Hello,

We run server rooms at sites where nobody is on duty, and when a server hangs somebody has to drive out and pull its plug. We need a 1U rack power strip that shares one 230 V, 16 A feed among eight servers. It should meter each outlet and switch each one over the network, or from keys beside a small colour display. The building's 16 A breaker protects the feed. If the strip's own electronics hang or lose power, every outlet must stay as it was.

We expect to take 4,000 a year, as a middle-priced product.

It goes into a 19 inch rack, with 450 mm between the posts and 44.45 mm to the unit. We have our own mounting arms, 4 mm thick, which lie flat on the ends of the body and take two M4 screws each, 98 mm apart at mid-height. Overall depth without cords is 225 mm at most. One person holds the strip while starting the rack screws, so it must stay under 3 kg without arms and cord.

On the front we need eight C13 outlets of 10 A, the display and keys, a DE-9 serial port, two USB-A and one USB-B. On the rear we need a C20 inlet, two Ethernet ports and three RJ45 ports for sensors. We use both plain and locking cords, at the outlets and at the inlet. A plain plug should take 10 to 50 N to pull out, and a hand pushing or pulling on a plug with 100 N must do no damage.

The air reaches 50 °C and we don't want a fan. Vents may be 5 mm wide at most, and protection is IP20. From the inlet's earth pin to any outlet's earth or any part of the case we allow 0.1 ohm.

The maker is a sheet-metal and electronics assembly shop. It buys its mouldings from plain two-part tools without slides, and it is short of people for hand wiring.

Regards

The designer's answer:

**What the feed and the rack leave me**

Eight servers share 16 A, so the average is 2 A each, but any one outlet may carry 10 A. Everything common to the outlets is sized for 16 A, and each branch for 10 A. The mechanical case is a hand on a plug, 100 N either way, at the outlets and at the inlet.

The posts leave 450 mm and the arms take 4 mm a side, so the body can be 442 wide at most. I take 440. In height I take 44 of the 44.45, which means that no screw head may stand proud above or below.

**Eight outlets and a display in one row**

The outlets could lie flat or stand upright. Flat, they would still fit: eight at about 32 mm make 256, beside a 139 mm control panel. But live and neutral would then sit in one row, and a straight neutral bar would run across the live tails. Upright, each pole has a height of its own along the whole front, 7 mm from the next. Two straight bars can then serve all eight neutrals and all eight earths. The pitch drops to 23.8 mm, which leaves a 2.8 mm web between the grooves for the plugs' shrouds.

Bought panel outlets would save me the moulds, but they bring 24 terminals to wire by hand. With my own contacts and two bars, only eight short live links and one feed to each bar remain. That settles it for a shop short of wiring hands.

The bars are tinned copper, 6.3 x 0.8 mm. That is 5.04 mm², so 16 A makes 3.2 A/mm², or 4.3 beside the locking hole in the end tab. Each neutral or earth contact's tail passes under a strap lanced from the bar, which is crimped into the tail's hole and then soldered. The bar's end is itself a tab for a push-on receptacle.

**Holding a plug**

A plain two-part mould can't make everything round a C13 face in one piece with the contacts shut in, so I split the outlet group. A block frames four outlets. Four inserts carry the bosses and contact pockets. A back carries twelve contacts and closes the group. All three are flame-retardant PA6-GF30, because they hold or surround live parts. The bosses could be part of the block, but then its tool would hold four sets of fine pocket cores. One small insert mould keeps them together, at the price of eight more pieces to push in.

The load path needs no glue. A push goes through the block's flange to the outside of the front wall. In a pull, the insert's foot bears on the block's floor, four screws take the block's load to the back, and the back's two legs bear on the inside of the wall. Slots through the ends of each groove take the barbs of a locking cord.

The contacts are 0.8 mm phosphor bronze from a progressive die, which 96,000 a year justify. The gap between the leaves is about 1.57 mm, so a 2 mm blade spreads each by 0.21. I estimate 8 N a leaf. Six leaves at a friction of 0.35 then hold a plug with about 17 N.

**Switching and metering**

An ordinary relay drops its load when the electronics lose power, which the brief forbids. Latching relays keep their state and draw nothing at rest. I plan eight, on one outlet board. The relays, their spring clamps and the low-voltage supply aren't in the model yet, so their room must still be shown. Each live link runs through a current transformer into a spring clamp beside its relay. A shunt would be smaller, but it would tie each measuring circuit to the mains. The transformers are 18.3 mm wide and fit the outlets' pitch with 5.5 mm between them.

The board lies flat, 6 mm above the underside, and runs forward beneath the outlet blocks with 0.8 mm to spare. Its front edge then comes 2.6 mm from the face, and a light pipe only 2.5 mm long shows each outlet's state. Mains stays in the rear half of the board, with a 0.5 mm polycarbonate film under it.

**A case that can be reached into**

A single tray with both walls folded up would save a seam. But the outlet backs and the panel board are screwed on from behind, and the opposite wall would leave only about 160 mm for screw and driver. So I divide the floor at 105 mm. The front pan's floor steps up by one sheet and laps 18 mm over the rear pan, which keeps the underside flush. A U-shaped cover makes the top and both ends.

All three are DC01 steel, punched, folded and powder coated. At 1 mm they weigh about 1.8 kg (0.23 m² x 7.85 kg/m²). At 1.5 mm they would add 0.9 kg and break the 3 kg limit. A 1 mm sheet is too thin for a thread, so collars extruded from it give 2.1 mm, four turns of M3. The screws have thin countersunk heads. The threads for the arms are M4 clinch nuts inside the cover's ends.

**Front panel, rear ports and earth**

Display, switches, serial plug and USB sockets sit on one board parallel to the front wall, on 16 mm standoffs. The five RJ45 jacks sit on another behind the rear wall, on standoffs of the same length. Each key has a 12 mm collar behind its 10.4 mm hole, so it can't fall out.

The bought C20 inlet is held by two M3 screws and lock nuts. The same screws hold a moulded retainer whose ears catch a locking cord.

Painted seams can't be trusted as an earth path. The inlet's earth goes to a stud in the rear pan, and from there by 2.5 mm² wire to the earth bar and the front pan, then on to the cover. Toothed washers are to bite on bare metal at each stud, so the paint must be masked there, which isn't drawn yet.

**Order of assembly**

1. Weld the board bushes to the front pan, coat the sheets, and clinch nuts, standoffs and studs.
2. Lay the film and press in the light pipes. Put the blocks in from the front and the inserts from behind.
3. On the bench, press the contacts into the backs, crimp and solder the bars, and solder on the live links. Screw this group to the blocks.
4. Fit the panel board. Slide the outlet board forward under the blocks, and add the controller board.
5. Build up the rear pan with inlet, retainer and port board. Join the pans, then connect and tie the wires.
6. Bond and close the cover, and stick on the overlays.

**Check against the brief**

- **Outlets and ports:** met for the eight C13, each with its own transformer, and for all the ports asked for. The relays are still to be drawn.
- **State kept when the electronics fail:** latching relays will do it on loss of power, once they are in the design. A hang could still send a stray pulse to a coil, so the coil drive must be designed to block one, and that case is to be tested.
- **Rack and arms:** met. The body is 440 x 44 and the M4 threads are 98 apart. With the arms on, 1 mm a side is left between the posts, so the arms' screw heads must be sunk. Paint on both faces uses part of the 0.45 mm left in height.
- **Depth:** met at 203 mm: 183 for the body, 5 for the serial plug's shell in front and 15 for the retainer's ears behind.
- **Mass:** about 2.6 kg with wires, by estimate. Met if a weighed sample agrees.
- **Withdrawal, 10 to 50 N:** to be tested; the estimate is 17 N.
- **Locking cords:** to be tested with the customer's own cords, in the outlets' slots and the retainer's ears.
- **100 N on a plug:** to be tested. The legs and the block's rear face are meant to seat together, so moulding scatter could leave the group slightly loose in the wall. The legs must be lengthened until they always touch first. The wall's bending must be worked out too, as only 11.4 mm of it stands between the blocks.
- **16 A in all and 10 A an outlet, at 50 °C without a fan:** to be tested. I expect about 10 W of heat at full load. The customer's arms lie against the ends and run from screw to screw, so they would cover any vents there. The vents are therefore in the bare parts of the front wall beside the outlets and of the rear wall beside the ports, 50 holes of 3 mm in each wall. At least 12 mm of wall between vents and outlets stays whole, to bear a pull on a plug. Even without the vents, the top, underside, front and rear have 0.2 m², which at about 10 W/(m² K) shed 10 W when 5 °C warmer than the air. In a full rack perhaps only the front and rear count, with 0.04 m², and that makes 25 °C. In air of 50 °C this gives 75 °C, above the 70 °C allowed at the pins of C13 and C20 connectors. So the vents' air flow must be worked out, and vents added or heat cut if it falls short. The temperature test must then be run between warm neighbours, and it must settle the number of vents.
- **Vents and IP20:** met. The vents are 3 mm where 5 is allowed, and no opening lets the 12.5 mm ball of IP20 in or a finger reach a live part.
- **Earth, 0.1 ohm:** to be tested. Half a metre of 2.5 mm² copper has 3.5 milliohm, so the joints decide it.
- **Tooling and wiring:** met. No mould needs a slide, and there are 15 mains and earth wires in all.
- **Middle price:** not costed.

Some weak spots stay open. Bronze conducts far worse than copper, so the contact tails will run warm at 10 A, though they carry only 2 A/mm², or 2.8 beside the solder hole. The board's live copper, which isn't drawn here, carries up to 16 A and needs a temperature test too. Only 1.1 mm of steel remains between the lamp holes and the outlet cut-outs. Only the live pole is switched, so an outlet that is off is not isolated for work, and a label must say to pull the plug first. An overload trips the building's breaker and drops all eight servers. The breaker also lets a single 10 A outlet carry 16 A, so I must ask the customer about a fuse for each outlet, which the design lacks.

design.py (build123d, millimetres) builds the pieces and their assembly, and ends with product, the parts list, where each made piece names the folder of its shop programs. Its other words: bodies: what moves as one, the first standing still; joins: how the copies of a body hold; joints: a tree, each at 0 in the pose drawn; cables: drawn only; order: each copy with the way it comes from, and how far; show: about six seconds of the product at work; in_place: wound, tied or threaded where it sits; yearly: how many are made in a year; spec: the ratings, loads, sizes and flows of such a product; tools: tool points with their payload. Part 1 of 2:

FILE: design.py
"""1U switched and metered rack power strip: one C20 inlet, eight C13 outlets, display, keys and ports."""

from math import cos, radians, sin, tan

from build123d import *


# Case: x along the front from its middle, y from the front wall to the rear, z up from the underside
WIDTH, DEPTH, HEIGHT = 440, 183, 44
T, BEND_R = 1, 0.6  # sheet and inside bend radius
KNEE = BEND_R + T  # from an outside face to the end of its bend
COVER_GAP = 0.2  # at each end, for paint and bending
PAN_X = WIDTH / 2 - T - COVER_GAP
FLOOR_X, WALL_X = PAN_X - KNEE, PAN_X - COVER_GAP
FOLD_X = PAN_X - 2.8  # the long folds end at a corner relief
SEAM_Y, SEAM_GAP = 105, 0.2
LAP, JOGGLE_ANGLE, LIP, SIDE_FLANGE = 18, 10, 16, 11
JOGGLE_RUN = T / tan(radians(JOGGLE_ANGLE))
SIDE_BEND_END = SEAM_Y - JOGGLE_RUN - T
SCREW_XS = (-194, 0, 194)
SEAM_SCREW_Y = SEAM_Y + 4.5
TOP_SCREW_YS = (11, DEPTH - 11)  # the rear row stays the wall against the cord's pull
ARM_Y, VENT_D, VENT_PITCH = 101.5, 3, 6
END_SCREW_YS, END_SCREW_Z = (5, ARM_Y, DEPTH - 5), 6.5
ARM_NUT_YS = (ARM_Y - 49, ARM_Y + 49)  # M4 threads for the arms of a 19 inch rack kit
M3, M3_CLEAR, WALL_HOLE, M4 = 3, 3.2, 3.4, 4
HEAD_D, SINK_HOLE = 5.5, 4.1
COLLAR_H = 1.1  # with the sheet, four turns of M3 (0.7 d), which strip at about 2.5 kN
TIE_XS, TIE_Y, SADDLE, SADDLE_H = (58, 99, 140), SEAM_Y + 12, (14, 8), 2.5  # saddles as wide as two mains wires
M3_SHANK, M4_SHANK, BUSH_D = 4.2, 5.4, 5  # of clinched parts and weld bushes
# Vents as x and z, in fields of five by five on bare wall, since the arms cover the ends
FRONT_VENTS, REAR_VENTS = ([(x + k * VENT_PITCH, HEIGHT / 2 + row * VENT_PITCH) for x in fields for k in range(-2, 3) for row in range(-2, 3)]
                           for fields in ((-200, 60), (-150, -60)))

# Outlets: IEC 60320 sheet F, a C13 face in a groove for the shroud of a C14 plug
BLOCK_XS, OUTLET_PITCH = (-122.3, -15.6), 23.8
OUTLET_Z, LAMP_Z = 24, 5.6
FLANGE, FLANGE_T, LEAD_IN = (97, 34), 2, 0.6
BOSS, BOSS_CHAMFER, BOSS_R, BOSS_DEPTH = (15.8, 23), 4.8, 2.5, 18
GROOVE, GROOVE_CHAMFER, GROOVE_R = (21, 29), 6.4, 5
NEUTRAL, EARTH, LIVE = POLES = (-2, 7), (2, 0), (-2, -7)
BLADE_SLOT = (4.6, 2.4)
LATCH_W, LATCH_DEPTH = 5.5, 2.5  # slots in the groove's ends for the barbs of a locking cord
DRAFT, RIB_R, CRUSH = 0.6, 0.3, 0.15  # of mouldings, and the ribs of their press fits
FOOT, FOOT_T, FLOOR_T, INSERT_PLAY = (19.6, 25.4), 2, 2, 0.3  # an insert's foot lies behind the floor of its groove
BODY, BODY_DEPTH = (94.8, 31.2), BOSS_DEPTH - FLANGE_T + FLOOR_T + FOOT_T
BLOCK_CUTOUT = (BODY[0] + 0.5, BODY[1] + 0.5)
POCKET, POCKET_X, LEDGE, END_PLAY = (7.7, 6), 0.65, 1.4, 0.15  # the ledge takes the pull on a contact
SEAT, SEAT_H = (8.5, 5.4), 2  # enters a pocket, which lengthens the creepage between poles
CORINGS = [(5, 5.4, 2.6, 2.6), (5, -5.4, 2.6, 2.6), (-5.1, 0, 2.6, 5.4)]  # x, y, length, width
PILOT_D, PILOT_AT = 2.4, (10.7, 12.4)
BACK_T, LEG_T, LEG_W, TAIL_SLOT = 2.5, 2.2, 24, (6.5, 1)
BARRIER_YS, BARRIER_T, BARRIER_H = (1.3, -5.8), 1.6, 4
GANG = [(k - 1.5) * OUTLET_PITCH for k in range(4)]
SEATS = [(x + POCKET_X - LEDGE / 2, y) for x, y in POLES]
OUTLET_XS = [block + x for block in BLOCK_XS for x in GANG]
BACK_SCREWS = [(x + PILOT_AT[0], side * PILOT_AT[1]) for x in GANG[::2] for side in (-1, 1)]
CONTACT_T, CONTACT_R, CONTACT_H, LEAF_W = 0.8, 1.6, 5.6, 4
CHANNEL_L, ROOT_R, LEAF_ROOT, LEAF_L, LEAF_ANGLE, FLARE_L, FLARE_ANGLE = 5.4, 1.2, 7, 7.5, 10, 1.8, 28
TAIL_W, TAIL_L, TAIL_HOLE, TAIL_HOLE_END, BARB_H, BARB_L = 6.3, 15, 1.9, 3.3, 0.25, 1.5  # a 6.3 x 0.8 solder tab for 10 A
TAIL_EDGE = [(TAIL_W / 2 + out, along) for out, along in ((0, 0), (0, SEAT_H), (BARB_H, SEAT_H), (0, SEAT_H + BARB_L), (0, TAIL_L - LEAD_IN), (-LEAD_IN, TAIL_L))]
SHOULDER = TAIL_W - LEAF_W  # the tail widens away from the channel's web, at 45 degrees
TAIL_X, TAIL_Y = SHOULDER / 2, (CONTACT_T - CONTACT_H) / 2
CONTACT_Y = BODY_DEPTH - SEAT_H
BAR_Y = CONTACT_Y + TAIL_L - TAIL_HOLE_END
BAR_W, BAR_T, DETENT_D, DETENT_END, TAB_L = 6.3, 0.8, 1.65, 4.5, 8  # its end is a 6.3 x 0.8 tab to IEC 61210
STRAP, STRAP_H, DIMPLE_H = (10.4, 2.3), 1.8, 0.4  # lanced from the bar, and higher than a tail until it is crimped
STRAP_XS = [x - OUTLET_XS[0] for x in OUTLET_XS]
BAR_START, BAR_END = -7, STRAP_XS[-1] + 14
RECEPTACLE_L, RECEPTACLE_Z = 21, 1.1
LAMP, LAMP_PROUD = (3, 2.5), 0.3
LAMP_HOLE, LAMP_FLANGE, LAMP_FLANGE_T = (3.4, 2.9), (5, 4), 1.2
LAMP_XS = [x + 4.3 for x in OUTLET_XS]

# Control panel, as x and z on the front wall
PANEL_AT, PANEL, FILM_T, FILM_R = (147.5, HEIGHT / 2), (139, 40), 0.25, 2
DISPLAY_AT, WINDOW = (159, HEIGHT / 2), (42, 34)
DISPLAY, DISPLAY_T, DISPLAY_Y, WALL_WINDOW = (49, 36), 3, 5, (43, 35)
FRAME, FRAME_WALL, FRAME_OPENING, RIM_H, RIM_PLAY = (51.2, 38.2), 1.6, (36, 24), 2, 0.2
PEGS, PEG_HOLE, PEG_D, STAKE_D, STAKE_H = [(-24.3, 0), (24.3, 0)], 2, 1.8, 3.2, 0.9
FOAM, FOAM_T = (3, 36), 1.5
KEYS = [(x, z) for x in (191.2, 204.8) for z in (27.5, 11.5)]
KEY_D, KEY_HOLE, KEY_PROUD, KEY_TRAVEL = 9.5, 10.4, 0.9, 0.25
KEY_COLLAR_D, KEY_Y, KEY_WALL, KEY_GRIP, KEY_STEM_D = 12, T + 0.6, 1.1, 2.5, 5.5
SWITCH_W, SWITCH_H, BUTTON_D, BUTTON_TOP, BUTTON_HEAD = 6, 3.5, 3.5, 7.3, 2.4
SERIAL_AT, SERIAL_SHELL, JACK_SCREW_PITCH, UNC_4 = (101.7, 30.3), (17.8, 9.2), 25, 2.84  # DE-9 plug
SERIAL_CUTOUT = (SERIAL_SHELL[0] + 0.8, SERIAL_SHELL[1] + 0.8)
JACK_SCREWS = [(SERIAL_AT[0] + side * JACK_SCREW_PITCH / 2, SERIAL_AT[1]) for side in (-1, 1)]
USB_A_ATS, USB_A = [(93.5, 18.2), (93.5, 8.4)], (13.1, 5.7)  # USB type A socket
USB_B_AT, USB_B, FILM_USB_B = (111.5, 11.8), (14, 13), (12.8, 11.8)  # USB type B socket; the overlay hides its rim
PLAY = 0.8  # of a cut-out round a socket, before paint
STATUS_AT, RESET_AT, PINHOLE_D = (123.6, 26), (123.6, 17), 2.5
FILM_PINHOLE_D, FILM_SERIAL = 3, (31.5, 11)  # wider than the holes behind them

# Rear wall, as x and z
PORTS_AT, PORT_PANEL, PORT_HOLE = (97, (HEIGHT - T) / 2), (69.7, 40), (14, 12)
JACKS, JACK = [(-20, 9), (-20, -9), (0, -9), (20, -9), (20, 9)], (16.5, 17.3)  # Bel SS-74301, seen from behind
JACK_TURNS = [180 if y > 0 else 0 for _, y in JACKS]  # each latch faces away from the other row
INLET_AT, INLET_BODY, INLET_DEPTH, INLET_FLANGE_T, INLET_SCREW_PITCH = (189, HEIGHT / 2), (32, 24.4), 20, 3, 48
INLET_FLANGE, INLET_FLANGE_R = (INLET_SCREW_PITCH + 8, 30), 4
RETAINER_T, RETAINER_OPENING = 3, (35, 26)  # clears the body of a C19 connector
EAR, EAR_H, EAR_WINDOW, CATCH_H, SHUT_OFF = (2.5, 18), 12, (3.7, 11), 9, 3  # take the latches of a locking cord
EAR_PITCH = RETAINER_OPENING[0] + EAR[0]
INLET_LIVE, INLET_NEUTRAL, INLET_EARTH = INLET_PINS = (6.5, 4), (-6.5, 4), (0, -4)  # IEC 60320 C20
INLET_TAB_L, WIRE_D = 9, 3.6
INLET_SCREWS = [(INLET_AT[0] + side * INLET_SCREW_PITCH / 2, INLET_AT[1]) for side in (-1, 1)]

# Earth studs: in the rear wall (x, z), the front pan's lap (x, y) and the cover's right end (y, z)
REAR_STUD, PAN_STUD, COVER_STUD = (143, HEIGHT / 2), (208, SEAM_Y + LAP / 2), (40, 32)
STUD_L, WASHER_T, LUG_T, NUT_T, LUG_REACH = 16, 0.5, 0.8, 3.2, 12
LUG_ANGLES = [(-35, 35, 0), (90, -90), (-90,)]  # on each stud, from the sheet inward

# Boards: corners, screw holes and headers in the board's own x and y
BOARD_T, LOW_POST, TALL_POST = 1.6, 6, 16
BOARD_TOP, BOARD_BACK = LOW_POST + BOARD_T, TALL_POST + BOARD_T
SPACER_AT = (-75.5, 89.5)  # the lone screw in the underside
SPACER_FLATS = 5.5
BUSH_HOLE, BUSH_THREAD = 3.7, 4.3  # the boards' holes take up the welding's scatter
OUTLET_BOARD = (-188, 2.6, 76, 105)
OUTLET_HEADER, FEED_AT, FEED_PITCH = (56, 13), (35, 98.5), 9.52
LINK_XS = [x + LIVE[0] for x in OUTLET_XS]
LINK_CLAMPS = [(x + 1.9, 78) for x in LINK_XS]
OUTLET_POSTS = [(x, y) for x in (-183, 71.5) for y in (28, 95)] + [(SPACER_AT[0], 38), (LINK_CLAMPS[6][0], 61)]
CT, CT_Y, CT_EYE_Z, CT_EYE_D = (18.3, 10.3), 51, 11, 5  # current transformer
INSULATOR, INSULATOR_T, INSULATOR_R, INSULATOR_HOLE = (-190, 21, 79, 110), 0.5, 2, 7.5
CONTROLLER = (100, 42, 200, 98)
CONTROLLER_POSTS = [(x, y) for x in (105, 195) for y in (47, 93)]
RIBBON_X = 162.5  # the panel's ribbon runs flat and straight between its two headers
TO_OUTLETS, TO_PANEL, TO_PORTS = (107, 70), (RIBBON_X, 49), (140, 91)
PANEL_BOARD = (77.6, 3, 216.4, 41)
PANEL_POSTS = [(x, z) for x in (81.6, 130) for z in (8, 36)] + [(212.4, 19.5)]
PANEL_HEADER, DISPLAY_SOCKET = (RIBBON_X, 12), (150, 32.5)
USB_A_FEET = [(x, z + 0.48) for x, z in USB_A_ATS]  # the middle of a socket's footprint lies above that of its shell
PORT_BOARD = (-39, -19, 130, 19)
PORT_POSTS = [(x, y) for x in (-35, 125) for y in (-14, 14)] + [(0, 9)]
PORT_HEADER = (103, -11)

UP = (Align.CENTER, Align.CENTER, Align.MIN)
DOWN = (Align.CENTER, Align.CENTER, Align.MAX)


def front(x, z, y=0):
    """A place that faces the front, y behind the front wall's outside."""
    return Location((x, y, z), (90, 0, 0))


def rear(x, z, inward=0):
    """A place that faces the rear, inward from the rear wall's outside."""
    return Location((x, DEPTH - inward, z), (90, 180, 0))


def end(side, y, z, inward=0):
    """A place that faces the left (-1) or right (1) end, inward from its outside."""
    return Location((side * (WIDTH / 2 - inward), y, z), (0, side * 90, 0))


def under(x, y, z=0):
    """A place that faces down."""
    return Location((x, y, z), (180, 0, 0))


COVER_SCREWS = [end(side, y, END_SCREW_Z) for side in (-1, 1) for y in END_SCREW_YS] + [Pos(x, y, HEIGHT) for y in TOP_SCREW_YS for x in SCREW_XS]


def on_ports(x, y):
    """The product's x and z of a point on the port board."""
    return PORTS_AT[0] - x, PORTS_AT[1] + y


def grown(size, by=PLAY):
    return size[0] + by, size[1] + by


def strip(plane, points, thickness=T, radius=BEND_R):
    """The section of bent sheet whose middle runs through the points."""
    with BuildSketch(plane) as section:
        with BuildLine():
            FilletPolyline(*points, radius=radius + thickness / 2)
        trace(line_width=thickness)
    return section.sketch


def plate(corners, radius):
    """A rounded rectangle between two corners."""
    x0, y0, x1, y1 = corners
    with BuildSketch() as outline:
        with Locations(((x0 + x1) / 2, (y0 + y1) / 2)):
            RectangleRounded(x1 - x0, y1 - y0, radius)
    return outline.sketch


def keyed(size, corner, radius):
    """The outline of a C13 face: two round corners, and two cut ones on the side of the earth."""
    with BuildSketch() as outline:
        Rectangle(*size)
        chamfer(outline.vertices().group_by(Axis.X)[-1], corner)
        fillet(outline.vertices().filter_by(lambda v: v.X > 0), radius / 2)
        fillet(outline.vertices().group_by(Axis.X)[0], radius)
    return outline.sketch


def dee(size):
    """The outline of a D-sub shell, its wide side up."""
    with BuildSketch() as outline:
        Trapezoid(size[0] + 0.8, size[1], 80, rotation=180)
        fillet(outline.vertices(), 2.5)
    return outline.sketch


def collar():
    """An extruded collar behind a face of the sheet."""
    return Pos(0, 0, -T - COLLAR_H) * Solid.make_cylinder((M3 + T) / 2, COLLAR_H)


def bridge(size, height, thickness):
    """A strap raised from sheet whose underside is z = 0, on ramps of 45 degrees."""
    foot, crown = size[0] / 2, size[0] / 2 - height
    underside = [(-foot, 0), (-crown, height), (crown, height), (foot, 0)]
    with BuildPart() as strap:
        with BuildSketch(Plane.XZ):
            Polygon(*underside, *[(x, z + thickness) for x, z in reversed(underside)], align=None)
        extrude(amount=size[1] / 2, both=True)
    return strap.part


def make_front_pan():
    mid, top = T / 2, HEIGHT - 1.5 * T
    section = strip(Plane.YZ, [(LIP, top), (mid, top), (mid, mid), (SEAM_Y - JOGGLE_RUN, mid), (SEAM_Y, mid + T), (SEAM_Y + LAP, mid + T)])
    flange = strip(Plane.XZ.offset(-KNEE), [(FOLD_X - T, mid), (PAN_X - mid, mid), (PAN_X - mid, SIDE_FLANGE)])
    threads = [end(side, y, END_SCREW_Z, T + COVER_GAP) for side in (-1, 1) for y in END_SCREW_YS[:2]] + [Pos(x, TOP_SCREW_YS[0], HEIGHT - T) for x in SCREW_XS]
    shell, boss, saddle = dee(SERIAL_CUTOUT), collar(), bridge(SADDLE, SADDLE_H, T)
    with BuildPart() as pan:
        extrude(flange, SIDE_BEND_END - KNEE, dir=(0, 1, 0))
        with Locations((PAN_X - T, KNEE, KNEE)):  # the flange runs on beside the joggle
            Box(T, SEAM_Y - SEAM_GAP - KNEE, SIDE_FLANGE - KNEE, align=Align.MIN)
        mirror(about=Plane.YZ)
        extrude(section, FOLD_X, dir=(1, 0, 0), both=True)
        with Locations((0, mid, KNEE)):
            Box(2 * WALL_X, T, HEIGHT - T - 2 * KNEE, align=UP)
        with BuildSketch(Plane.XZ):
            with Locations([(x, OUTLET_Z) for x in BLOCK_XS]):
                Rectangle(*BLOCK_CUTOUT)
            with Locations([(x, LAMP_Z) for x in LAMP_XS]):
                Rectangle(*LAMP_HOLE)
            for places, size in (([DISPLAY_AT], WALL_WINDOW), (USB_A_ATS, grown(USB_A)), ([USB_B_AT], grown(USB_B))):
                with Locations(places):
                    Rectangle(*size)
            for places, d in ((KEYS, KEY_HOLE), ([STATUS_AT, RESET_AT], PINHOLE_D), (JACK_SCREWS, WALL_HOLE), (PANEL_POSTS, M3_SHANK), (FRONT_VENTS, VENT_D)):
                with Locations(places):
                    Circle(d / 2)
            with Locations(SERIAL_AT):
                add(shell)
        extrude(amount=-T, mode=Mode.SUBTRACT)
        with Locations([(x, SEAM_SCREW_Y, 2 * T) for x in SCREW_XS]):
            Hole(M3_SHANK / 2, T)
        with Locations((*PAN_STUD, 2 * T)):
            Hole(M4 / 2, T)
        with Locations([(x, TIE_Y, T) for x in TIE_XS]):
            Box(*SADDLE, T, align=UP, mode=Mode.SUBTRACT)
            add(saddle)
        with Locations(under(*SPACER_AT)):
            CounterSinkHole(SINK_HOLE / 2, HEAD_D / 2, T, 90)
        with Locations(threads):
            add(boss)
            Hole(M3 / 2, T + COLLAR_H)
    return pan.part


def make_rear_pan():
    mid, top = T / 2, HEIGHT - 1.5 * T
    section = strip(Plane.YZ, [(SEAM_Y, mid), (DEPTH - mid, mid), (DEPTH - mid, top), (DEPTH - LIP, top)])
    flange = strip(Plane.XZ.offset(-SEAM_Y), [(FOLD_X - T, mid), (PAN_X - mid, mid), (PAN_X - mid, SIDE_FLANGE)])
    threads = [end(side, END_SCREW_YS[2], END_SCREW_Z, T + COVER_GAP) for side in (-1, 1)] + [Pos(x, TOP_SCREW_YS[1], HEIGHT - T) for x in SCREW_XS]
    boss = collar()
    with BuildPart() as pan:
        extrude(flange, DEPTH - KNEE - SEAM_Y, dir=(0, 1, 0))
        mirror(about=Plane.YZ)
        extrude(section, FOLD_X, dir=(1, 0, 0), both=True)
        with Locations((0, DEPTH - mid, KNEE)):
            Box(2 * WALL_X, T, HEIGHT - T - 2 * KNEE, align=UP)
        with BuildSketch(Plane.XZ.offset(-DEPTH)):
            for places, size in (([INLET_AT], grown(INLET_BODY)), ([on_ports(*at) for at in JACKS], grown(JACK))):
                with Locations(places):
                    Rectangle(*size)
            for places, d in (([on_ports(*at) for at in PORT_POSTS], M3_SHANK), ([REAR_STUD], M4), (INLET_SCREWS, WALL_HOLE), (REAR_VENTS, VENT_D)):
                with Locations(places):
                    Circle(d / 2)
        extrude(amount=T, mode=Mode.SUBTRACT)
        with Locations([under(x, SEAM_SCREW_Y) for x in SCREW_XS]):
            CounterSinkHole(SINK_HOLE / 2, HEAD_D / 2, T, 90)
        with Locations(threads):
            add(boss)
            Hole(M3 / 2, T + COLLAR_H)
    return pan.part


def make_cover():
    x, top = (WIDTH - T) / 2, HEIGHT - T / 2
    section = strip(Plane.XZ, [(-x, 0), (-x, top), (x, top), (x, 0)])
    with BuildPart() as cover:
        extrude(section, DEPTH, dir=(0, 1, 0))
        with BuildSketch(Plane.YZ):
            with Locations([(y, HEIGHT / 2) for y in ARM_NUT_YS]):
                Circle(M4_SHANK / 2)
        extrude(amount=WIDTH / 2, both=True, mode=Mode.SUBTRACT)
        with Locations(end(1, *COVER_STUD)):
            Hole(M4 / 2, T)
        with Locations(COVER_SCREWS):
            CounterSinkHole(SINK_HOLE / 2, HEAD_D / 2, T, 90)
    return cover.part


def outlet_grooves():
    """The room before a block's floor, in which its four inserts stand."""
    groove = keyed(GROOVE, GROOVE_CHAMFER, GROOVE_R)
    with BuildPart() as room:
        with BuildSketch(Plane.XY.offset(FLANGE_T)):
            with Locations([(x, 0) for x in GANG]):
                add(groove)
        extrude(amount=-BOSS_DEPTH, taper=DRAFT)
    return room.part


def make_outlet_block():
    """The frame of four outlets, whose inserts come in from behind; z = 0 is the back of the flange."""
    body, grooves, gang = keyed(BODY, 7, 5), outlet_grooves(), [(x, 0) for x in GANG]
    rebate, opening = keyed(grown(FOOT, INSERT_PLAY), BOSS_CHAMFER, BOSS_R), keyed(grown(BOSS, INSERT_PLAY), BOSS_CHAMFER, BOSS_R)
    with BuildPart() as block:
        with BuildSketch():
            RectangleRounded(*FLANGE, 0.8)
        extrude(amount=FLANGE_T)
        with BuildSketch():
            add(body)
        extrude(amount=-BODY_DEPTH, taper=DRAFT)
        add(grooves, mode=Mode.SUBTRACT)
        rim = block.faces().sort_by(Axis.Z)[-1].outer_wire()
        chamfer(block.edges().group_by(Axis.Z)[-1] - rim.edges(), LEAD_IN)
        for outline, depth in ((rebate, FOOT_T), (opening, FOOT_T + FLOOR_T)):
            with BuildSketch(Plane.XY.offset(-BODY_DEPTH)):
                with Locations(gang):
                    add(outline)
            extrude(amount=depth, taper=DRAFT, mode=Mode.SUBTRACT)
        with BuildSketch(Plane.XY.offset(-BODY_DEPTH)):  # latch slots
            with Locations([(x, side * BODY[1] / 2) for x in GANG for side in (-1, 1)]):
                Rectangle(LATCH_W, BODY[1] - GROOVE[1] + 1)
        extrude(amount=BODY_DEPTH - LATCH_DEPTH, taper=DRAFT, mode=Mode.SUBTRACT)
        with BuildSketch(Plane.XY.offset(-BODY_DEPTH)):  # screw pilots
            with Locations([(x + PILOT_AT[0], side * PILOT_AT[1]) for x in GANG[:3] for side in (-1, 1)]):
                Circle(PILOT_D / 2)
        extrude(amount=BODY_DEPTH, taper=DRAFT, mode=Mode.SUBTRACT)
    return block.part

def contact_pockets():
    """The room for three contacts in an insert."""
    with BuildPart() as room:
        with BuildSketch(Plane.XY.offset(-BODY_DEPTH)):
            with Locations([(x + POCKET_X, y) for x, y in POLES]):
                Rectangle(*POCKET)
        extrude(amount=BODY_DEPTH, taper=DRAFT)
        with BuildSketch(Plane.XY.offset(-BODY_DEPTH)):  # wider for the seats and the contacts' channels
            with Locations(SEATS):
                Rectangle(POCKET[0] + LEDGE, POCKET[1])
        extrude(amount=SEAT_H + CHANNEL_L + END_PLAY, taper=DRAFT)
    return room.part


def make_outlet_insert():
    """One IEC 60320 C13 boss, on a foot that the back clamps behind the block's floor; z as in the block."""
    boss, foot, pockets = keyed(BOSS, BOSS_CHAMFER, BOSS_R), keyed(FOOT, BOSS_CHAMFER, BOSS_R), contact_pockets()
    with BuildPart() as insert:
        with BuildSketch(Plane.XY.offset(FOOT_T - BODY_DEPTH)):
            add(foot)
        extrude(amount=-FOOT_T)
        with BuildSketch(Plane.XY.offset(FOOT_T - BODY_DEPTH)):
            add(boss)
        extrude(amount=FLOOR_T + BOSS_DEPTH, taper=DRAFT)
        chamfer(insert.edges().group_by(Axis.Z)[-1], LEAD_IN)
        add(pockets, mode=Mode.SUBTRACT)
        with BuildSketch(Plane.XY.offset(-BODY_DEPTH)):
            for x, y, length, width in CORINGS:
                with Locations((x, y)):
                    Rectangle(length, width)
        extrude(amount=BODY_DEPTH, taper=DRAFT, mode=Mode.SUBTRACT)
        with BuildSketch():
            with Locations(POLES):
                Rectangle(*BLADE_SLOT)
        extrude(amount=FLANGE_T, mode=Mode.SUBTRACT)
    return insert.part


def make_outlet_back():
    """Carries the contacts by their barbs; its legs clamp the front wall against the block's flange, and its ribs stiffen it and part the poles."""
    leg_x, gang = BLOCK_CUTOUT[0] / 2 + 0.2 + LEG_T / 2, [(x, 0) for x in GANG]
    with BuildPart() as back:
        with BuildSketch():
            RectangleRounded(2 * leg_x + LEG_T, BODY[1], 2)
            with Locations(BACK_SCREWS):
                Circle(M3_CLEAR / 2, mode=Mode.SUBTRACT)
        extrude(amount=-BACK_T)
        with BuildSketch():
            with Locations((-leg_x, 0), (leg_x, 0)):
                Rectangle(LEG_T, LEG_W)
        extrude(amount=BODY_DEPTH - T, taper=DRAFT)
        with BuildSketch():
            with Locations(gang), Locations(SEATS):
                Rectangle(*SEAT)
        extrude(amount=SEAT_H, taper=DRAFT)
        with BuildSketch(Plane.XY.offset(-BACK_T)):
            with Locations([(0, y) for y in BARRIER_YS]):
                Rectangle(2 * leg_x + LEG_T, BARRIER_T)
        extrude(amount=-BARRIER_H, taper=DRAFT)
        with BuildSketch():
            with Locations(gang), Locations([(x + TAIL_X, y + TAIL_Y) for x, y in POLES]):
                Rectangle(*TAIL_SLOT)
        extrude(amount=BACK_T, both=True, mode=Mode.SUBTRACT)
    return back.part


def make_outlet_contact():
    """A channel that stands on the back, with a barbed tail and two leaves; a 4 x 2 blade spreads each by 0.21, against 8.3 N."""
    web_x = -LEAF_W / 2 - CONTACT_R - CONTACT_T / 2
    throat = (TAIL_Y + LEAF_L * sin(radians(LEAF_ANGLE)), LEAF_ROOT + LEAF_L * cos(radians(LEAF_ANGLE)))
    tip = (throat[0] - FLARE_L * sin(radians(FLARE_ANGLE)), throat[1] + FLARE_L * cos(radians(FLARE_ANGLE)))
    leaf = strip(Plane.YZ, [(TAIL_Y, 0), (TAIL_Y, LEAF_ROOT), throat, tip], CONTACT_T, CONTACT_R)
    channel = strip(Plane.XY, [(0, TAIL_Y), (web_x, TAIL_Y), (web_x, -TAIL_Y), (0, -TAIL_Y)], CONTACT_T, CONTACT_R)
    with BuildPart() as contact:
        extrude(leaf, LEAF_W / 2, dir=(1, 0, 0), both=True)
        chamfer(contact.edges().group_by(Axis.Z)[-2], LEAD_IN)
        mirror(about=Plane.XZ)
        extrude(channel, CHANNEL_L + ROOT_R, dir=(0, 0, 1))
        with BuildSketch(Plane.XZ):  # a round corner where the leaves leave the channel
            with Locations((-LEAF_W / 2, CHANNEL_L)):
                RectangleRounded(CONTACT_H, CONTACT_H, ROOT_R, align=(Align.MAX, Align.MIN))
        extrude(amount=CONTACT_H, both=True, mode=Mode.SUBTRACT)
        with BuildSketch(Plane.XZ.offset(-TAIL_Y)):
            Polygon(*[(TAIL_X - x, -z) for x, z in TAIL_EDGE], *[(TAIL_X + x, -z) for x, z in reversed(TAIL_EDGE)], (LEAF_W / 2, SHOULDER), align=None)
            with Locations((TAIL_X, TAIL_HOLE_END - TAIL_L)):
                Circle(TAIL_HOLE / 2, mode=Mode.SUBTRACT)
        extrude(amount=CONTACT_T / 2, both=True)
    return contact.part


def make_bar(crimped=True):
    """Eight tails, the first at x = 0, pass under its straps, which are crimped down into the tails' holes and soldered."""
    strap = bridge(STRAP, BAR_T + CONTACT_T if crimped else STRAP_H, BAR_T)
    with BuildPart() as bar:
        with BuildSketch() as outline:
            with Locations((BAR_START, 0)):
                Rectangle(BAR_END - BAR_START, BAR_W, align=(Align.MIN, Align.CENTER))
            chamfer(outline.vertices(), LEAD_IN)
            with Locations((BAR_END - DETENT_END, 0)):
                Circle(DETENT_D / 2, mode=Mode.SUBTRACT)
        extrude(amount=BAR_T)
        with Locations([(x, 0) for x in STRAP_XS]):
            Box(*STRAP, BAR_T, align=UP, mode=Mode.SUBTRACT)
            add(strap)
            if crimped:
                for z, mode in ((BAR_T + CONTACT_T, Mode.ADD), (2 * BAR_T + CONTACT_T, Mode.SUBTRACT)):
                    with Locations((0, 0, z)):
                        Cone(TAIL_HOLE / 2 - DIMPLE_H, TAIL_HOLE / 2, DIMPLE_H, align=DOWN, mode=mode)
    return bar.part


def ear_windows():
    """The room under the cord retainer's two catches."""
    with BuildPart() as room:
        with BuildSketch():
            with GridLocations(EAR_PITCH, 0, 2, 1):
                Rectangle(*EAR_WINDOW)
        extrude(amount=CATCH_H, taper=SHUT_OFF)
    return room.part


def make_cord_retainer():
    """Lies on the inlet's flange, under its two screws; the latches of a locking cord catch in its ears."""
    windows = ear_windows()
    with BuildPart() as retainer:
        with BuildSketch():
            RectangleRounded(*INLET_FLANGE, INLET_FLANGE_R)
            RectangleRounded(*RETAINER_OPENING, 3, mode=Mode.SUBTRACT)
            with GridLocations(INLET_SCREW_PITCH, 0, 2, 1):
                Circle(M3_CLEAR / 2, mode=Mode.SUBTRACT)
        extrude(amount=RETAINER_T)
        with BuildSketch(Plane.XY.offset(RETAINER_T)):
            with GridLocations(EAR_PITCH, 0, 2, 1):
                Rectangle(*EAR)
        extrude(amount=EAR_H - RETAINER_T, taper=DRAFT)
        chamfer(retainer.edges().group_by(Axis.Z)[-1], LEAD_IN)
        add(windows, mode=Mode.SUBTRACT)
    return retainer.part


def make_light_pipe():
    with BuildPart() as pipe:
        Box(*LAMP, T + LAMP_PROUD, align=UP)
        with GridLocations(LAMP_HOLE[0] + 2 * (CRUSH - RIB_R), 0, 2, 1):
            Cylinder(RIB_R, T, align=UP)
        with GridLocations(0, LAMP_HOLE[1] + 2 * (CRUSH - RIB_R), 1, 2):
            Cylinder(RIB_R, T, align=UP)
        Box(*LAMP_FLANGE, LAMP_FLANGE_T, align=DOWN)
    return pipe.part


def make_key():
    """z = 0 is the collar's face, which stands clear of the wall so that no tolerance holds the switch down.
    Ribs in a square socket grip the button's head, and keep the key upright."""
    top, seat = KEY_Y + KEY_PROUD, KEY_Y + BUTTON_TOP - TALL_POST
    skirt, socket = KEY_D / 2, BUTTON_HEAD + 0.2
    stem, bore = KEY_STEM_D / 2, BUTTON_HEAD / 2
    roof, foot, slope = top - KEY_WALL, seat - KEY_GRIP, tan(radians(DRAFT))
    with BuildPart() as key:
        with BuildSketch(Plane.XZ) as section:
            Polygon((0, top), (0, roof), (bore - (roof - foot) * slope, roof), (bore, foot), (stem, foot), (stem + (roof - foot) * slope, roof),
                    (skirt - KEY_WALL, roof), (skirt - KEY_WALL, -KEY_WALL), (KEY_COLLAR_D / 2, -KEY_WALL), (KEY_COLLAR_D / 2, 0), (skirt, 0), (skirt, top), align=None)
            fillet(section.vertices().group_by(Axis.Y)[-1].sort_by(Axis.X)[-1], 0.4)
        revolve(axis=Axis.Z)
        with Locations((0, 0, seat)):
            Box(socket, socket, KEY_GRIP, align=DOWN, mode=Mode.SUBTRACT)
            with PolarLocations(BUTTON_HEAD / 2 - CRUSH + RIB_R, 4):
                Cylinder(RIB_R, KEY_GRIP - 1, align=DOWN)
    return key.part


def make_display_frame(staked=True):
    """Is heat-staked to the panel board by two pegs, and locates the display within its rim; the flex tail passes the opening."""
    height = TALL_POST - DISPLAY_Y
    with BuildPart() as frame:
        with BuildSketch(Plane.XY.offset(height)):
            RectangleRounded(*FRAME, 1)
        extrude(amount=-height, taper=DRAFT)
        with BuildSketch(Plane.XY.offset(height)):
            RectangleRounded(*FRAME, 1)
            Rectangle(*grown(DISPLAY, RIM_PLAY), mode=Mode.SUBTRACT)
        extrude(amount=RIM_H)
        with BuildSketch():
            RectangleRounded(*grown(FRAME, -2 * FRAME_WALL), 0.8)
            with Locations(PEGS):
                Circle(PEG_HOLE / 2 + 0.1, mode=Mode.SUBTRACT)
        extrude(amount=height - FRAME_WALL, taper=DRAFT, mode=Mode.SUBTRACT)
        with BuildSketch():
            RectangleRounded(*FRAME_OPENING, 2)
        extrude(amount=height, mode=Mode.SUBTRACT)
        with Locations(PEGS):
            Cylinder(PEG_D / 2, BOARD_T, align=DOWN)
        with Locations([(x, y, -BOARD_T) for x, y in PEGS]):
            d = STAKE_D if staked else PEG_D
            Cylinder(d / 2, STAKE_H * (STAKE_D / d) ** 2, align=DOWN)
    return frame.part


def make_foam_strip():
    with BuildPart() as foam:
        Box(*FOAM, FOAM_T, align=UP)
    return foam.part


def make_front_overlay():
    with BuildPart() as film:
        with BuildSketch():
            with Locations(PANEL_AT):
                RectangleRounded(*PANEL, FILM_R)
            for places, size in (([DISPLAY_AT], WINDOW), (USB_A_ATS, grown(USB_A)), ([USB_B_AT], FILM_USB_B)):
                with Locations(places):
                    Rectangle(*size, mode=Mode.SUBTRACT)
            for places, d in ((KEYS, KEY_HOLE), ([STATUS_AT, RESET_AT], FILM_PINHOLE_D)):
                with Locations(places):
                    Circle(d / 2, mode=Mode.SUBTRACT)
            with Locations(SERIAL_AT):
                RectangleRounded(*FILM_SERIAL, 4, mode=Mode.SUBTRACT)
        extrude(amount=FILM_T)
    return film.part


def make_rear_overlay():
    with BuildPart() as film:
        with BuildSketch():
            RectangleRounded(*PORT_PANEL, FILM_R)
            with Locations(JACKS):
                Rectangle(*PORT_HOLE, mode=Mode.SUBTRACT)
        extrude(amount=FILM_T)
    return film.part


def make_insulator(creased=True):
    """Lies under all the mains copper, and follows the floor up its joggle."""
    mid, rise, outline = INSULATOR_T / 2, T if creased else 0, plate(INSULATOR, 3)
    floor = [(0, mid), (SEAM_Y - JOGGLE_RUN, mid), (SEAM_Y, mid + T), (SEAM_Y + LAP, mid + T)]
    section = strip(Plane.YZ, floor, INSULATOR_T, INSULATOR_R)
    with BuildPart() as film:
        extrude(outline, INSULATOR_T + rise)
        with Locations(OUTLET_POSTS + [SPACER_AT]):
            Hole(INSULATOR_HOLE / 2)
        with Locations((SCREW_XS[1], SEAM_SCREW_Y)):  # clears the middle seam nut
            Box(INSULATOR_HOLE, INSULATOR_HOLE, 4 * T, mode=Mode.SUBTRACT)
        if creased:
            extrude(section, WIDTH / 2, dir=(1, 0, 0), both=True, mode=Mode.INTERSECT)
    return film.part


def bare_board(corners, *holes):
    """A board with its large holes, as (places, diameter)."""
    outline = plate(corners, 1)
    with BuildPart() as board:
        extrude(outline, BOARD_T)
        for places, d in holes:
            with Locations(places):
                Hole(d / 2)
    return board.part


def make_outlet_board():
    return bare_board(OUTLET_BOARD, (OUTLET_POSTS + [SPACER_AT], BUSH_HOLE))


def make_controller_board():
    return bare_board(CONTROLLER, (CONTROLLER_POSTS, BUSH_HOLE))


def make_panel_board():
    pegs = [(DISPLAY_AT[0] + x, DISPLAY_AT[1] + y) for x, y in PEGS]
    usb_a = [(x + u, z + v) for x, z in USB_A_FEET for u, v in ((-6.6, -1.8), (6.6, -1.8), (0, 2.4))]
    usb_b = [(USB_B_AT[0] + side * 6, USB_B_AT[1]) for side in (-1, 1)]
    return bare_board(PANEL_BOARD, (PANEL_POSTS, M3_CLEAR), (pegs, PEG_HOLE), (usb_a, 1.3), (usb_b, 2.3))


def make_port_board():
    pegs, shields = ([(x + side * u, y - v if turn else y + v) for (x, y), turn in zip(JACKS, JACK_TURNS) for side in (-1, 1)]
                     for u, v in ((5.7, -1.85), (7.9, 2)))
    return bare_board(PORT_BOARD, (PORT_POSTS, M3_CLEAR), (pegs, 3.25), (shields, 1.65))


# Bought parts. Those on a board stand on z = 0, their solder pins left off

def make_display():
    with BuildPart() as display:
        Box(*DISPLAY, DISPLAY_T, align=UP)
        Box(*grown(WINDOW, -PLAY), DISPLAY_Y + FILM_T, align=UP)  # cover lens
    return display.part


def make_switch():
    with BuildPart() as switch:
        Box(SWITCH_W, SWITCH_W, SWITCH_H, align=UP)
        with GridLocations(0, 4.5, 1, 2):
            Box(9, 0.7, 0.3, align=UP)
        with Locations((0, 0, SWITCH_H)):
            Hole(BUTTON_D / 2 + 0.1, 1.3)
    return switch.part


def make_switch_button():
    with BuildPart() as button:
        with Locations((0, 0, SWITCH_H)):
            Cylinder(BUTTON_D / 2, 1.6)
            Box(BUTTON_HEAD, BUTTON_HEAD, BUTTON_TOP - SWITCH_H, align=UP)
    return button.part


def make_status_lamp():
    """A 3 mm LED on a spacer, which brings its tip up to the pinhole."""
    with BuildPart() as lamp:
        Cylinder(2.25, 9.5, align=UP)
        Cylinder(1.5, TALL_POST - T, align=UP)
        fillet(lamp.edges().sort_by(Axis.Z)[-1], 1.4)
    return lamp.part


def make_serial_plug():
    """DE-9 plug: 5 and 4 pins at 2.77 x 2.84, 4-40 threads 25 apart."""
    flange, outside, inside = TALL_POST - T, dee(SERIAL_SHELL), dee(grown(SERIAL_SHELL, -0.8))
    with BuildPart() as plug:
        with BuildSketch():
            RectangleRounded(30.8, 12.5, 1)
        extrude(amount=flange)
        with BuildSketch(Plane.XY.offset(flange)):
            add(outside)
            add(inside, mode=Mode.SUBTRACT)
        extrude(amount=6)
        with Locations([((k - (n - 1) / 2) * 2.77, y, flange) for n, y in ((5, 1.42), (4, -1.42)) for k in range(n)]):
            Cylinder(0.5, 5, align=UP)
        with Locations((0, 0, flange)), GridLocations(JACK_SCREW_PITCH, 0, 2, 1):
            Hole(UNC_4 / 2, 7)
    return plug.part


def make_jack_screw():
    with BuildPart() as screw:
        with BuildSketch():
            RegularPolygon(4.75 / 2, 6, major_radius=False)
            Circle(UNC_4 / 2, mode=Mode.SUBTRACT)
        extrude(amount=4.8)
        Cylinder(2, 0.8, align=UP)
        Cylinder(UNC_4 / 2, 6, align=DOWN)
    return screw.part


def make_usb_a():
    """USB type A socket: mouth 12.5 x 5.12, tongue 11.1 x 1.84."""
    with BuildPart() as socket:
        Box(*USB_A, TALL_POST, align=UP)
        with Locations((0, 0, TALL_POST)):
            Box(12.5, 5.12, 8.9, align=DOWN, mode=Mode.SUBTRACT)
        with Locations((0, 1, 0)):
            Box(11.1, 1.84, TALL_POST - 0.5, align=UP)
    return socket.part


def make_usb_b():
    """USB type B socket: mouth 8.45 x 7.78, post 5.6 x 3.18."""
    with BuildPart() as socket:
        Box(*USB_B, TALL_POST, align=UP)
        with BuildSketch(Plane.XY.offset(TALL_POST)) as mouth:
            Rectangle(8.45, 7.78)
            chamfer(mouth.vertices().group_by(Axis.Y)[-1], 1.4)
            Rectangle(5.6, 3.18, mode=Mode.SUBTRACT)
        extrude(amount=-8.9, mode=Mode.SUBTRACT)
    return socket.part


def make_jack():
    """RJ45 jack: mouth 11.9 x 6.8, latch slots 6.3 and 4.06, a catch 2.4 deep."""
    rooms = [(11.9, 6.8, 1.6, 0, 8.9), (6.3, 3, -1.8, 0, 11.2), (4.06, 3, -3.6, 0, 8.9), (6.3, 3, -3.6, 2.4, 6.5)]  # width, height, y, start, depth
    with BuildPart() as jack:
        Box(*JACK, TALL_POST, align=UP)
        for width, height, y, start, depth in rooms:
            with Locations((0, y, TALL_POST - start)):
                Box(width, height, depth, align=DOWN, mode=Mode.SUBTRACT)
    return jack.part


def make_current_transformer():
    with BuildPart() as ring:
        with BuildSketch(Plane.XZ):
            Rectangle(CT[0], CT_EYE_Z, align=(Align.CENTER, Align.MIN))
            with Locations((0, CT_EYE_Z)):
                Circle(CT[0] / 2)
                Circle(CT_EYE_D / 2, mode=Mode.SUBTRACT)
        extrude(amount=CT[1] / 2, both=True)
    return ring.part


def make_inlet():
    """IEC 60320 C20: recess 29 x 21, blades 6 x 2, the earth 3 longer."""
    floor = INLET_FLANGE_T - 20.5
    with BuildPart() as inlet:
        with BuildSketch():
            RectangleRounded(*INLET_FLANGE, INLET_FLANGE_R)
            with GridLocations(INLET_SCREW_PITCH, 0, 2, 1):
                Circle(M3_CLEAR / 2, mode=Mode.SUBTRACT)
        extrude(amount=INLET_FLANGE_T)
        with BuildSketch():
            RectangleRounded(*INLET_BODY, 3)
        extrude(amount=-INLET_DEPTH)
        with BuildSketch(Plane.XY.offset(floor)):
            RectangleRounded(29, 21, 3)
        extrude(amount=INLET_DEPTH + INLET_FLANGE_T, mode=Mode.SUBTRACT)
        for pin, length in zip(INLET_PINS, (15, 15, 18)):
            with Locations((*pin, floor)):
                Box(6, 2, length, align=UP)
            with Locations((*pin, -INLET_DEPTH)):
                Box(6.3, 0.8, INLET_TAB_L, align=DOWN)
    return inlet.part


def make_lug():
    with BuildPart() as lug:
        with BuildSketch():
            Circle(4)
            Rectangle(7.6, 3.4, align=(Align.MIN, Align.CENTER))
            Circle(2.15, mode=Mode.SUBTRACT)
        extrude(amount=LUG_T)
        with BuildSketch(Plane.YZ.offset(LUG_REACH)):
            with Locations((0, 2)):
                Circle(2)
                Circle(2 - LUG_T, mode=Mode.SUBTRACT)
        extrude(amount=-5)
    return lug.part


def make_receptacle():
    """Insulated push-on receptacle; the tab enters at x = 0 and lies on z = 0."""
    along = (Align.MIN, Align.CENTER, Align.CENTER)
    with BuildPart() as receptacle:
        with Locations((0, 0, RECEPTACLE_Z)):
            Box(TAB_L + 2, 8.8, 4.4, align=along)
        with BuildSketch(Plane.YZ.offset(RECEPTACLE_L)):
            with Locations((0, RECEPTACLE_Z)):
                Circle(2.8)
                Circle(WIRE_D / 2, mode=Mode.SUBTRACT)
        extrude(amount=TAB_L + 2 - RECEPTACLE_L)
        with Locations((0, 0, BAR_T / 2)):
            Box(TAB_L, BAR_W, BAR_T, align=along, mode=Mode.SUBTRACT)
        with Locations((TAB_L - DETENT_END, 0, 0)):  # the locking dimple
            Cone(DETENT_D / 2, DETENT_D / 4, BAR_T / 2, align=UP)
    return receptacle.part

def make_case_screw(length):
    with BuildPart() as screw:
        Cone(SINK_HOLE / 2, HEAD_D / 2, (HEAD_D - SINK_HOLE) / 2, align=DOWN)
        Cylinder(M3 / 2, length, align=DOWN)
        for angle in (0, 90):
            Box(2.6, 0.6, 0.6, rotation=(0, 0, angle), align=DOWN, mode=Mode.SUBTRACT)
    return screw.part


def make_pan_screw(d, length):
    with BuildPart() as screw:
        Cylinder(2.8, 2.4, align=UP)
        fillet(screw.edges().sort_by(Axis.Z)[-1], 1.2)
        Cylinder(d / 2, length, align=DOWN)
        with Locations((0, 0, 2.4)):
            for angle in (0, 90):
                Box(3, 0.7, 1.5, rotation=(0, 0, angle), align=DOWN, mode=Mode.SUBTRACT)
    return screw.part


def make_sleeve(outside, bore, length, depth=None):
    """A standoff or washer; a blind one is bored from its top to the depth."""
    with BuildPart() as sleeve:
        Cylinder(outside / 2, length, align=UP)
        with Locations((0, 0, length)):
            Hole(bore / 2, depth or length)
    return sleeve.part


def make_hexagon(flats, bore, length):
    with BuildPart() as hexagon:
        with BuildSketch():
            RegularPolygon(flats / 2, 6, major_radius=False)
            Circle(bore / 2, mode=Mode.SUBTRACT)
        extrude(amount=length)
    return hexagon.part


def make_lock_nut():
    hexagon = make_hexagon(5.5, M3, 2.4)
    with BuildPart() as nut:
        add(hexagon)
        with Locations((0, 0, 2.4)):
            Cone(2.6, 2.2, 1.6, align=UP)
        Hole(M3 / 2)
    return nut.part


def make_cable_tie(rows):
    """Drawn tight round a saddle and rows of two wires; z = 0 is the saddle's underside."""
    height = rows * WIRE_D + T
    with BuildPart() as tie:
        with BuildSketch(Plane.YZ):
            loop = Rectangle(SADDLE[1], height, align=(Align.CENTER, Align.MIN))
            loop = fillet(loop.vertices().group_by(Axis.Y)[-1], WIRE_D / 2)
            offset(amount=1)
            add(loop, mode=Mode.SUBTRACT)
        extrude(amount=2.5 / 2, both=True)
        with Locations((0, 0, height)):
            Box(4.7, 5, 3.6, align=UP)
    return tie.part


def make_clinch_nut(d, shank, outside, height):
    with BuildPart() as nut:
        Cylinder(outside / 2, height, align=UP)
        Cylinder(shank / 2, 0.9, align=DOWN)
        Hole(d / 2)
    return nut.part


def make_stud():
    with BuildPart() as stud:
        Cylinder(M4 / 2, STUD_L, align=UP)
    return stud.part


# Each lug lies between a toothed washer and a nut of its own: inlet, outlets and front pan on the rear stud, then on to the cover
STUD_PLACES = [front(*REAR_STUD, DEPTH), Pos(*PAN_STUD, T), end(1, *COVER_STUD) * Rot(180, 0, 0)]
LUG_PLACES = [stud * Pos(0, 0, T + WASHER_T + k * (WASHER_T + LUG_T + NUT_T)) * Rot(0, 0, angle)
              for stud, angles in zip(STUD_PLACES, LUG_ANGLES) for k, angle in enumerate(angles)]
JACK_PLACES = [rear(*on_ports(*at), TALL_POST) * Rot(0, 0, turn) for at, turn in zip(JACKS, JACK_TURNS)]


def bar_place(pole):
    return Pos(OUTLET_XS[0] + pole[0] + TAIL_X, BAR_Y, OUTLET_Z + pole[1] - CONTACT_H / 2 - BAR_T)


def receptacle_place(pole):
    return bar_place(pole) * Pos(BAR_END - TAB_L, 0, 0)


if __name__ == "__main__":
    block, insert, back = make_outlet_block(), make_outlet_insert(), make_outlet_back()
    contact, bar, pipe = make_outlet_contact(), make_bar(), make_light_pipe()
    key, switch, button, foam, usb_a = make_key(), make_switch(), make_switch_button(), make_foam_strip(), make_usb_a()
    jack, jack_screw, transformer, lug = make_jack(), make_jack_screw(), make_current_transformer(), make_lug()
    seam_nut, arm_nut = make_clinch_nut(M3, M3_SHANK, 6.3, 1.5), make_clinch_nut(M4, M4_SHANK, 7.9, 2)
    case_screw, seam_screw, lock_nut, tie = make_case_screw(3), make_case_screw(4), make_lock_nut(), make_cable_tie(2)
    board_screw, inlet_screw, back_screw = make_pan_screw(M3, 5), make_pan_screw(M3, 12), make_pan_screw(2.9, 13)
    bush, tall_post = make_sleeve(BUSH_D, M3, LOW_POST - T, BUSH_THREAD), make_sleeve(M3_SHANK, M3, TALL_POST)
    washer, nut, stud, receptacle = make_sleeve(8, 4.3, WASHER_T), make_hexagon(7, M4, NUT_T), make_stud(), make_receptacle()
    assembly = Compound(children=[
        Location() * make_front_pan(),  # Front pan-1
        Location() * make_rear_pan(),  # Rear pan-1
        Location() * make_cover(),  # Cover-1
        *[front(x, OUTLET_Z) * block for x in BLOCK_XS],  # Outlet block
        *[front(x, OUTLET_Z) * insert for x in OUTLET_XS],  # Outlet insert
        *[front(x, OUTLET_Z, BODY_DEPTH) * back for x in BLOCK_XS],  # Outlet back
        *[front(x + u, OUTLET_Z + v, CONTACT_Y) * contact for u, v in POLES for x in OUTLET_XS],  # Outlet contact
        *[front(x + u, OUTLET_Z + v, BODY_DEPTH + BACK_T) * Rot(180, 0, 0) * back_screw for x in BLOCK_XS for u, v in BACK_SCREWS],  # Back screw
        bar_place(NEUTRAL) * bar,  # Neutral bar-1
        bar_place(EARTH) * bar,  # Earth bar-1
        *[receptacle_place(pole) * receptacle for pole in (NEUTRAL, EARTH)],  # Receptacle
        *[front(x, LAMP_Z, T) * pipe for x in LAMP_XS],  # Light pipe
        Pos(0, 0, T) * make_insulator(),  # Insulator-1
        Pos(0, 0, LOW_POST) * make_outlet_board(),  # Outlet board-1
        *[Pos(x, CT_Y, BOARD_TOP) * transformer for x in LINK_XS],  # Current transformer
        Pos(0, 0, LOW_POST) * make_controller_board(),  # Controller board-1
        front(0, 0, BOARD_BACK) * make_panel_board(),  # Panel board-1
        front(*DISPLAY_AT, TALL_POST) * make_display_frame(),  # Display frame-1
        front(*DISPLAY_AT, DISPLAY_Y) * make_display(),  # Display-1
        *[front(DISPLAY_AT[0] + side * (DISPLAY[0] - FOAM[0]) / 2, DISPLAY_AT[1], DISPLAY_Y - DISPLAY_T) * foam for side in (-1, 1)],  # Foam strip
        *[front(*at, TALL_POST) * switch for at in KEYS],  # Switch
        *[front(*at, TALL_POST) * button for at in KEYS],  # Switch button
        *[front(*at, KEY_Y) * key for at in KEYS],  # Key
        front(*STATUS_AT, TALL_POST) * make_status_lamp(),  # Status lamp-1
        front(*SERIAL_AT, TALL_POST) * make_serial_plug(),  # Serial plug-1
        *[front(*at) * jack_screw for at in JACK_SCREWS],  # Jack screw
        *[front(*at, TALL_POST) * usb_a for at in USB_A_ATS],  # USB A socket
        front(*USB_B_AT, TALL_POST) * make_usb_b(),  # USB B socket-1
        front(0, 0) * make_front_overlay(),  # Front overlay-1
        rear(*PORTS_AT, BOARD_BACK) * make_port_board(),  # Port board-1
        *[place * jack for place in JACK_PLACES[:3]],  # Accessory jack
        *[place * jack for place in JACK_PLACES[3:]],  # Network jack
        rear(*PORTS_AT) * make_rear_overlay(),  # Rear overlay-1
        rear(*INLET_AT) * make_inlet(),  # Inlet-1
        rear(*INLET_AT, -INLET_FLANGE_T) * make_cord_retainer(),  # Cord retainer-1
        *[rear(*at, -INLET_FLANGE_T - RETAINER_T) * inlet_screw for at in INLET_SCREWS],  # Inlet screw
        *[place * stud for place in STUD_PLACES],  # Earth stud
        *[place * Pos(0, 0, -WASHER_T) * washer for place in LUG_PLACES],  # Toothed washer
        *[place * lug for place in LUG_PLACES],  # Earth lug
        *[place * Pos(0, 0, LUG_T) * nut for place in LUG_PLACES],  # Earth nut
        *[Pos(*at, T) * bush for at in OUTLET_POSTS + CONTROLLER_POSTS],  # Weld bush
        *[rear(*at, DEPTH) * tall_post for at in PANEL_POSTS],  # Wall standoff
        *[front(*on_ports(*at), DEPTH) * tall_post for at in PORT_POSTS],  # Wall standoff
        Pos(*SPACER_AT, T) * make_hexagon(SPACER_FLATS, M3, LOW_POST - T),  # Spacer-1
        Pos(*SPACER_AT, BOARD_TOP) * make_pan_screw(M3, 4),  # Spacer screw-1
        *[front(*at, DEPTH - T) * lock_nut for at in INLET_SCREWS],  # Lock nut
        Pos(TIE_XS[0], TIE_Y, T + SADDLE_H) * make_cable_tie(1),  # Feed tie-1
        *[Pos(x, TIE_Y, T + SADDLE_H) * tie for x in TIE_XS[1:]],  # Cable tie
        *[Pos(*at, BOARD_TOP) * board_screw for at in OUTLET_POSTS + CONTROLLER_POSTS],  # Board screw
        *[rear(*at, DEPTH - BOARD_BACK) * board_screw for at in PANEL_POSTS],  # Board screw
        *[front(*on_ports(*at), DEPTH - BOARD_BACK) * board_screw for at in PORT_POSTS],  # Board screw
        *[Pos(x, SEAM_SCREW_Y, 2 * T) * seam_nut for x in SCREW_XS],  # Seam nut
        *[end(side, y, HEIGHT / 2, T) * Rot(180, 0, 0) * arm_nut for side in (-1, 1) for y in ARM_NUT_YS],  # Arm nut
        *[under(x, SEAM_SCREW_Y) * seam_screw for x in SCREW_XS],  # Seam screw
        *[place * case_screw for place in COVER_SCREWS + [under(*SPACER_AT)]],  # Case screw
    ])

RIGHT, LEFT, BEHIND, AHEAD, ABOVE, BELOW = (1, 0, 0), (-1, 0, 0), (0, 1, 0), (0, -1, 0), (0, 0, 1), (0, 0, -1)


def copies(name, first, last):
    return [f"{name}-{n}" for n in range(first, last + 1)]


def put(names, way, travel=20):
    return {"put": names, "from": way, "travel": travel}


def made(folder, material, finish, **more):
    return {"folder": folder, "material": material, "finish": finish, **more}


def bought(name, material, finish, grams, *threads, **more):
    return {"bought": name, "material": material, "finish": finish, "grams": grams, "threads": list(threads), **more}


def thread(male, start, stop, d=M3, pitch=0.5, x=0):
    return {"male": male, "d": d, "pitch": pitch, "from": [x, 0, start], "to": [x, 0, stop]}


def sunk_screw(length):
    return bought(f"undercut countersunk screw M3 x {length}, thin head 5.5 x 0.7", "steel", "blackened steel", 0.1 + length / 20, thread(True, -0.7, -length))


def wire(d, colour, *stops):
    return {"d": d, "finish": f"{colour} plastic", "through": [["case", point, way] for point, way in stops]}


def point(place, *at):
    return tuple((place * Pos(*at)).position)


def inlet_tab(pin):
    return point(rear(*INLET_AT), *pin, 1 - INLET_DEPTH - INLET_TAB_L)


def into_receptacle(pole):
    """A wire's way past the supply module, and into the receptacle on a bar."""
    return [(point(receptacle_place(pole), x, 0, RECEPTACLE_Z), LEFT) for x in (2 * RECEPTACLE_L, RECEPTACLE_L)]


def feed_clamp(side):
    """Live (-1) or neutral (1) in the board's screw terminal."""
    return (FEED_AT[0] + side * FEED_PITCH / 2, FEED_AT[1] + 4, BOARD_TOP + 6), AHEAD


def tied(side, row):
    """A mains wire's way through the ties: at the front (-1) or rear (1) of the lower (0) or upper (1) row, which leaves before the last."""
    return [((x, TIE_Y + side * WIRE_D / 2, 2 * T + SADDLE_H + (row + 0.5) * WIRE_D), LEFT) for x in reversed(TIE_XS[row:])]


def lug_mouth(n, way=1):
    return point(LUG_PLACES[n], LUG_REACH, 0, 2), tuple(way * Plane(LUG_PLACES[n]).x_dir)


def bond(numbers, way):
    return [put([f"{name}-{n}"], way) for n in numbers for name in ("Toothed washer", "Earth lug", "Earth nut")]


SWITCH = "tactile switch 6 x 6 x 7.3 with a square head, surface mount, 1.6 N"
EYE_Z, EARTH_WIRE = BOARD_TOP + CT_EYE_Z, "#8cb828"

product = {
    "name": "1U switched rack power strip",
    "yearly": 4000,
    "pieces": {
        "Front pan": made("front_pan", "steel DC01", "#1c1d1c paint"),
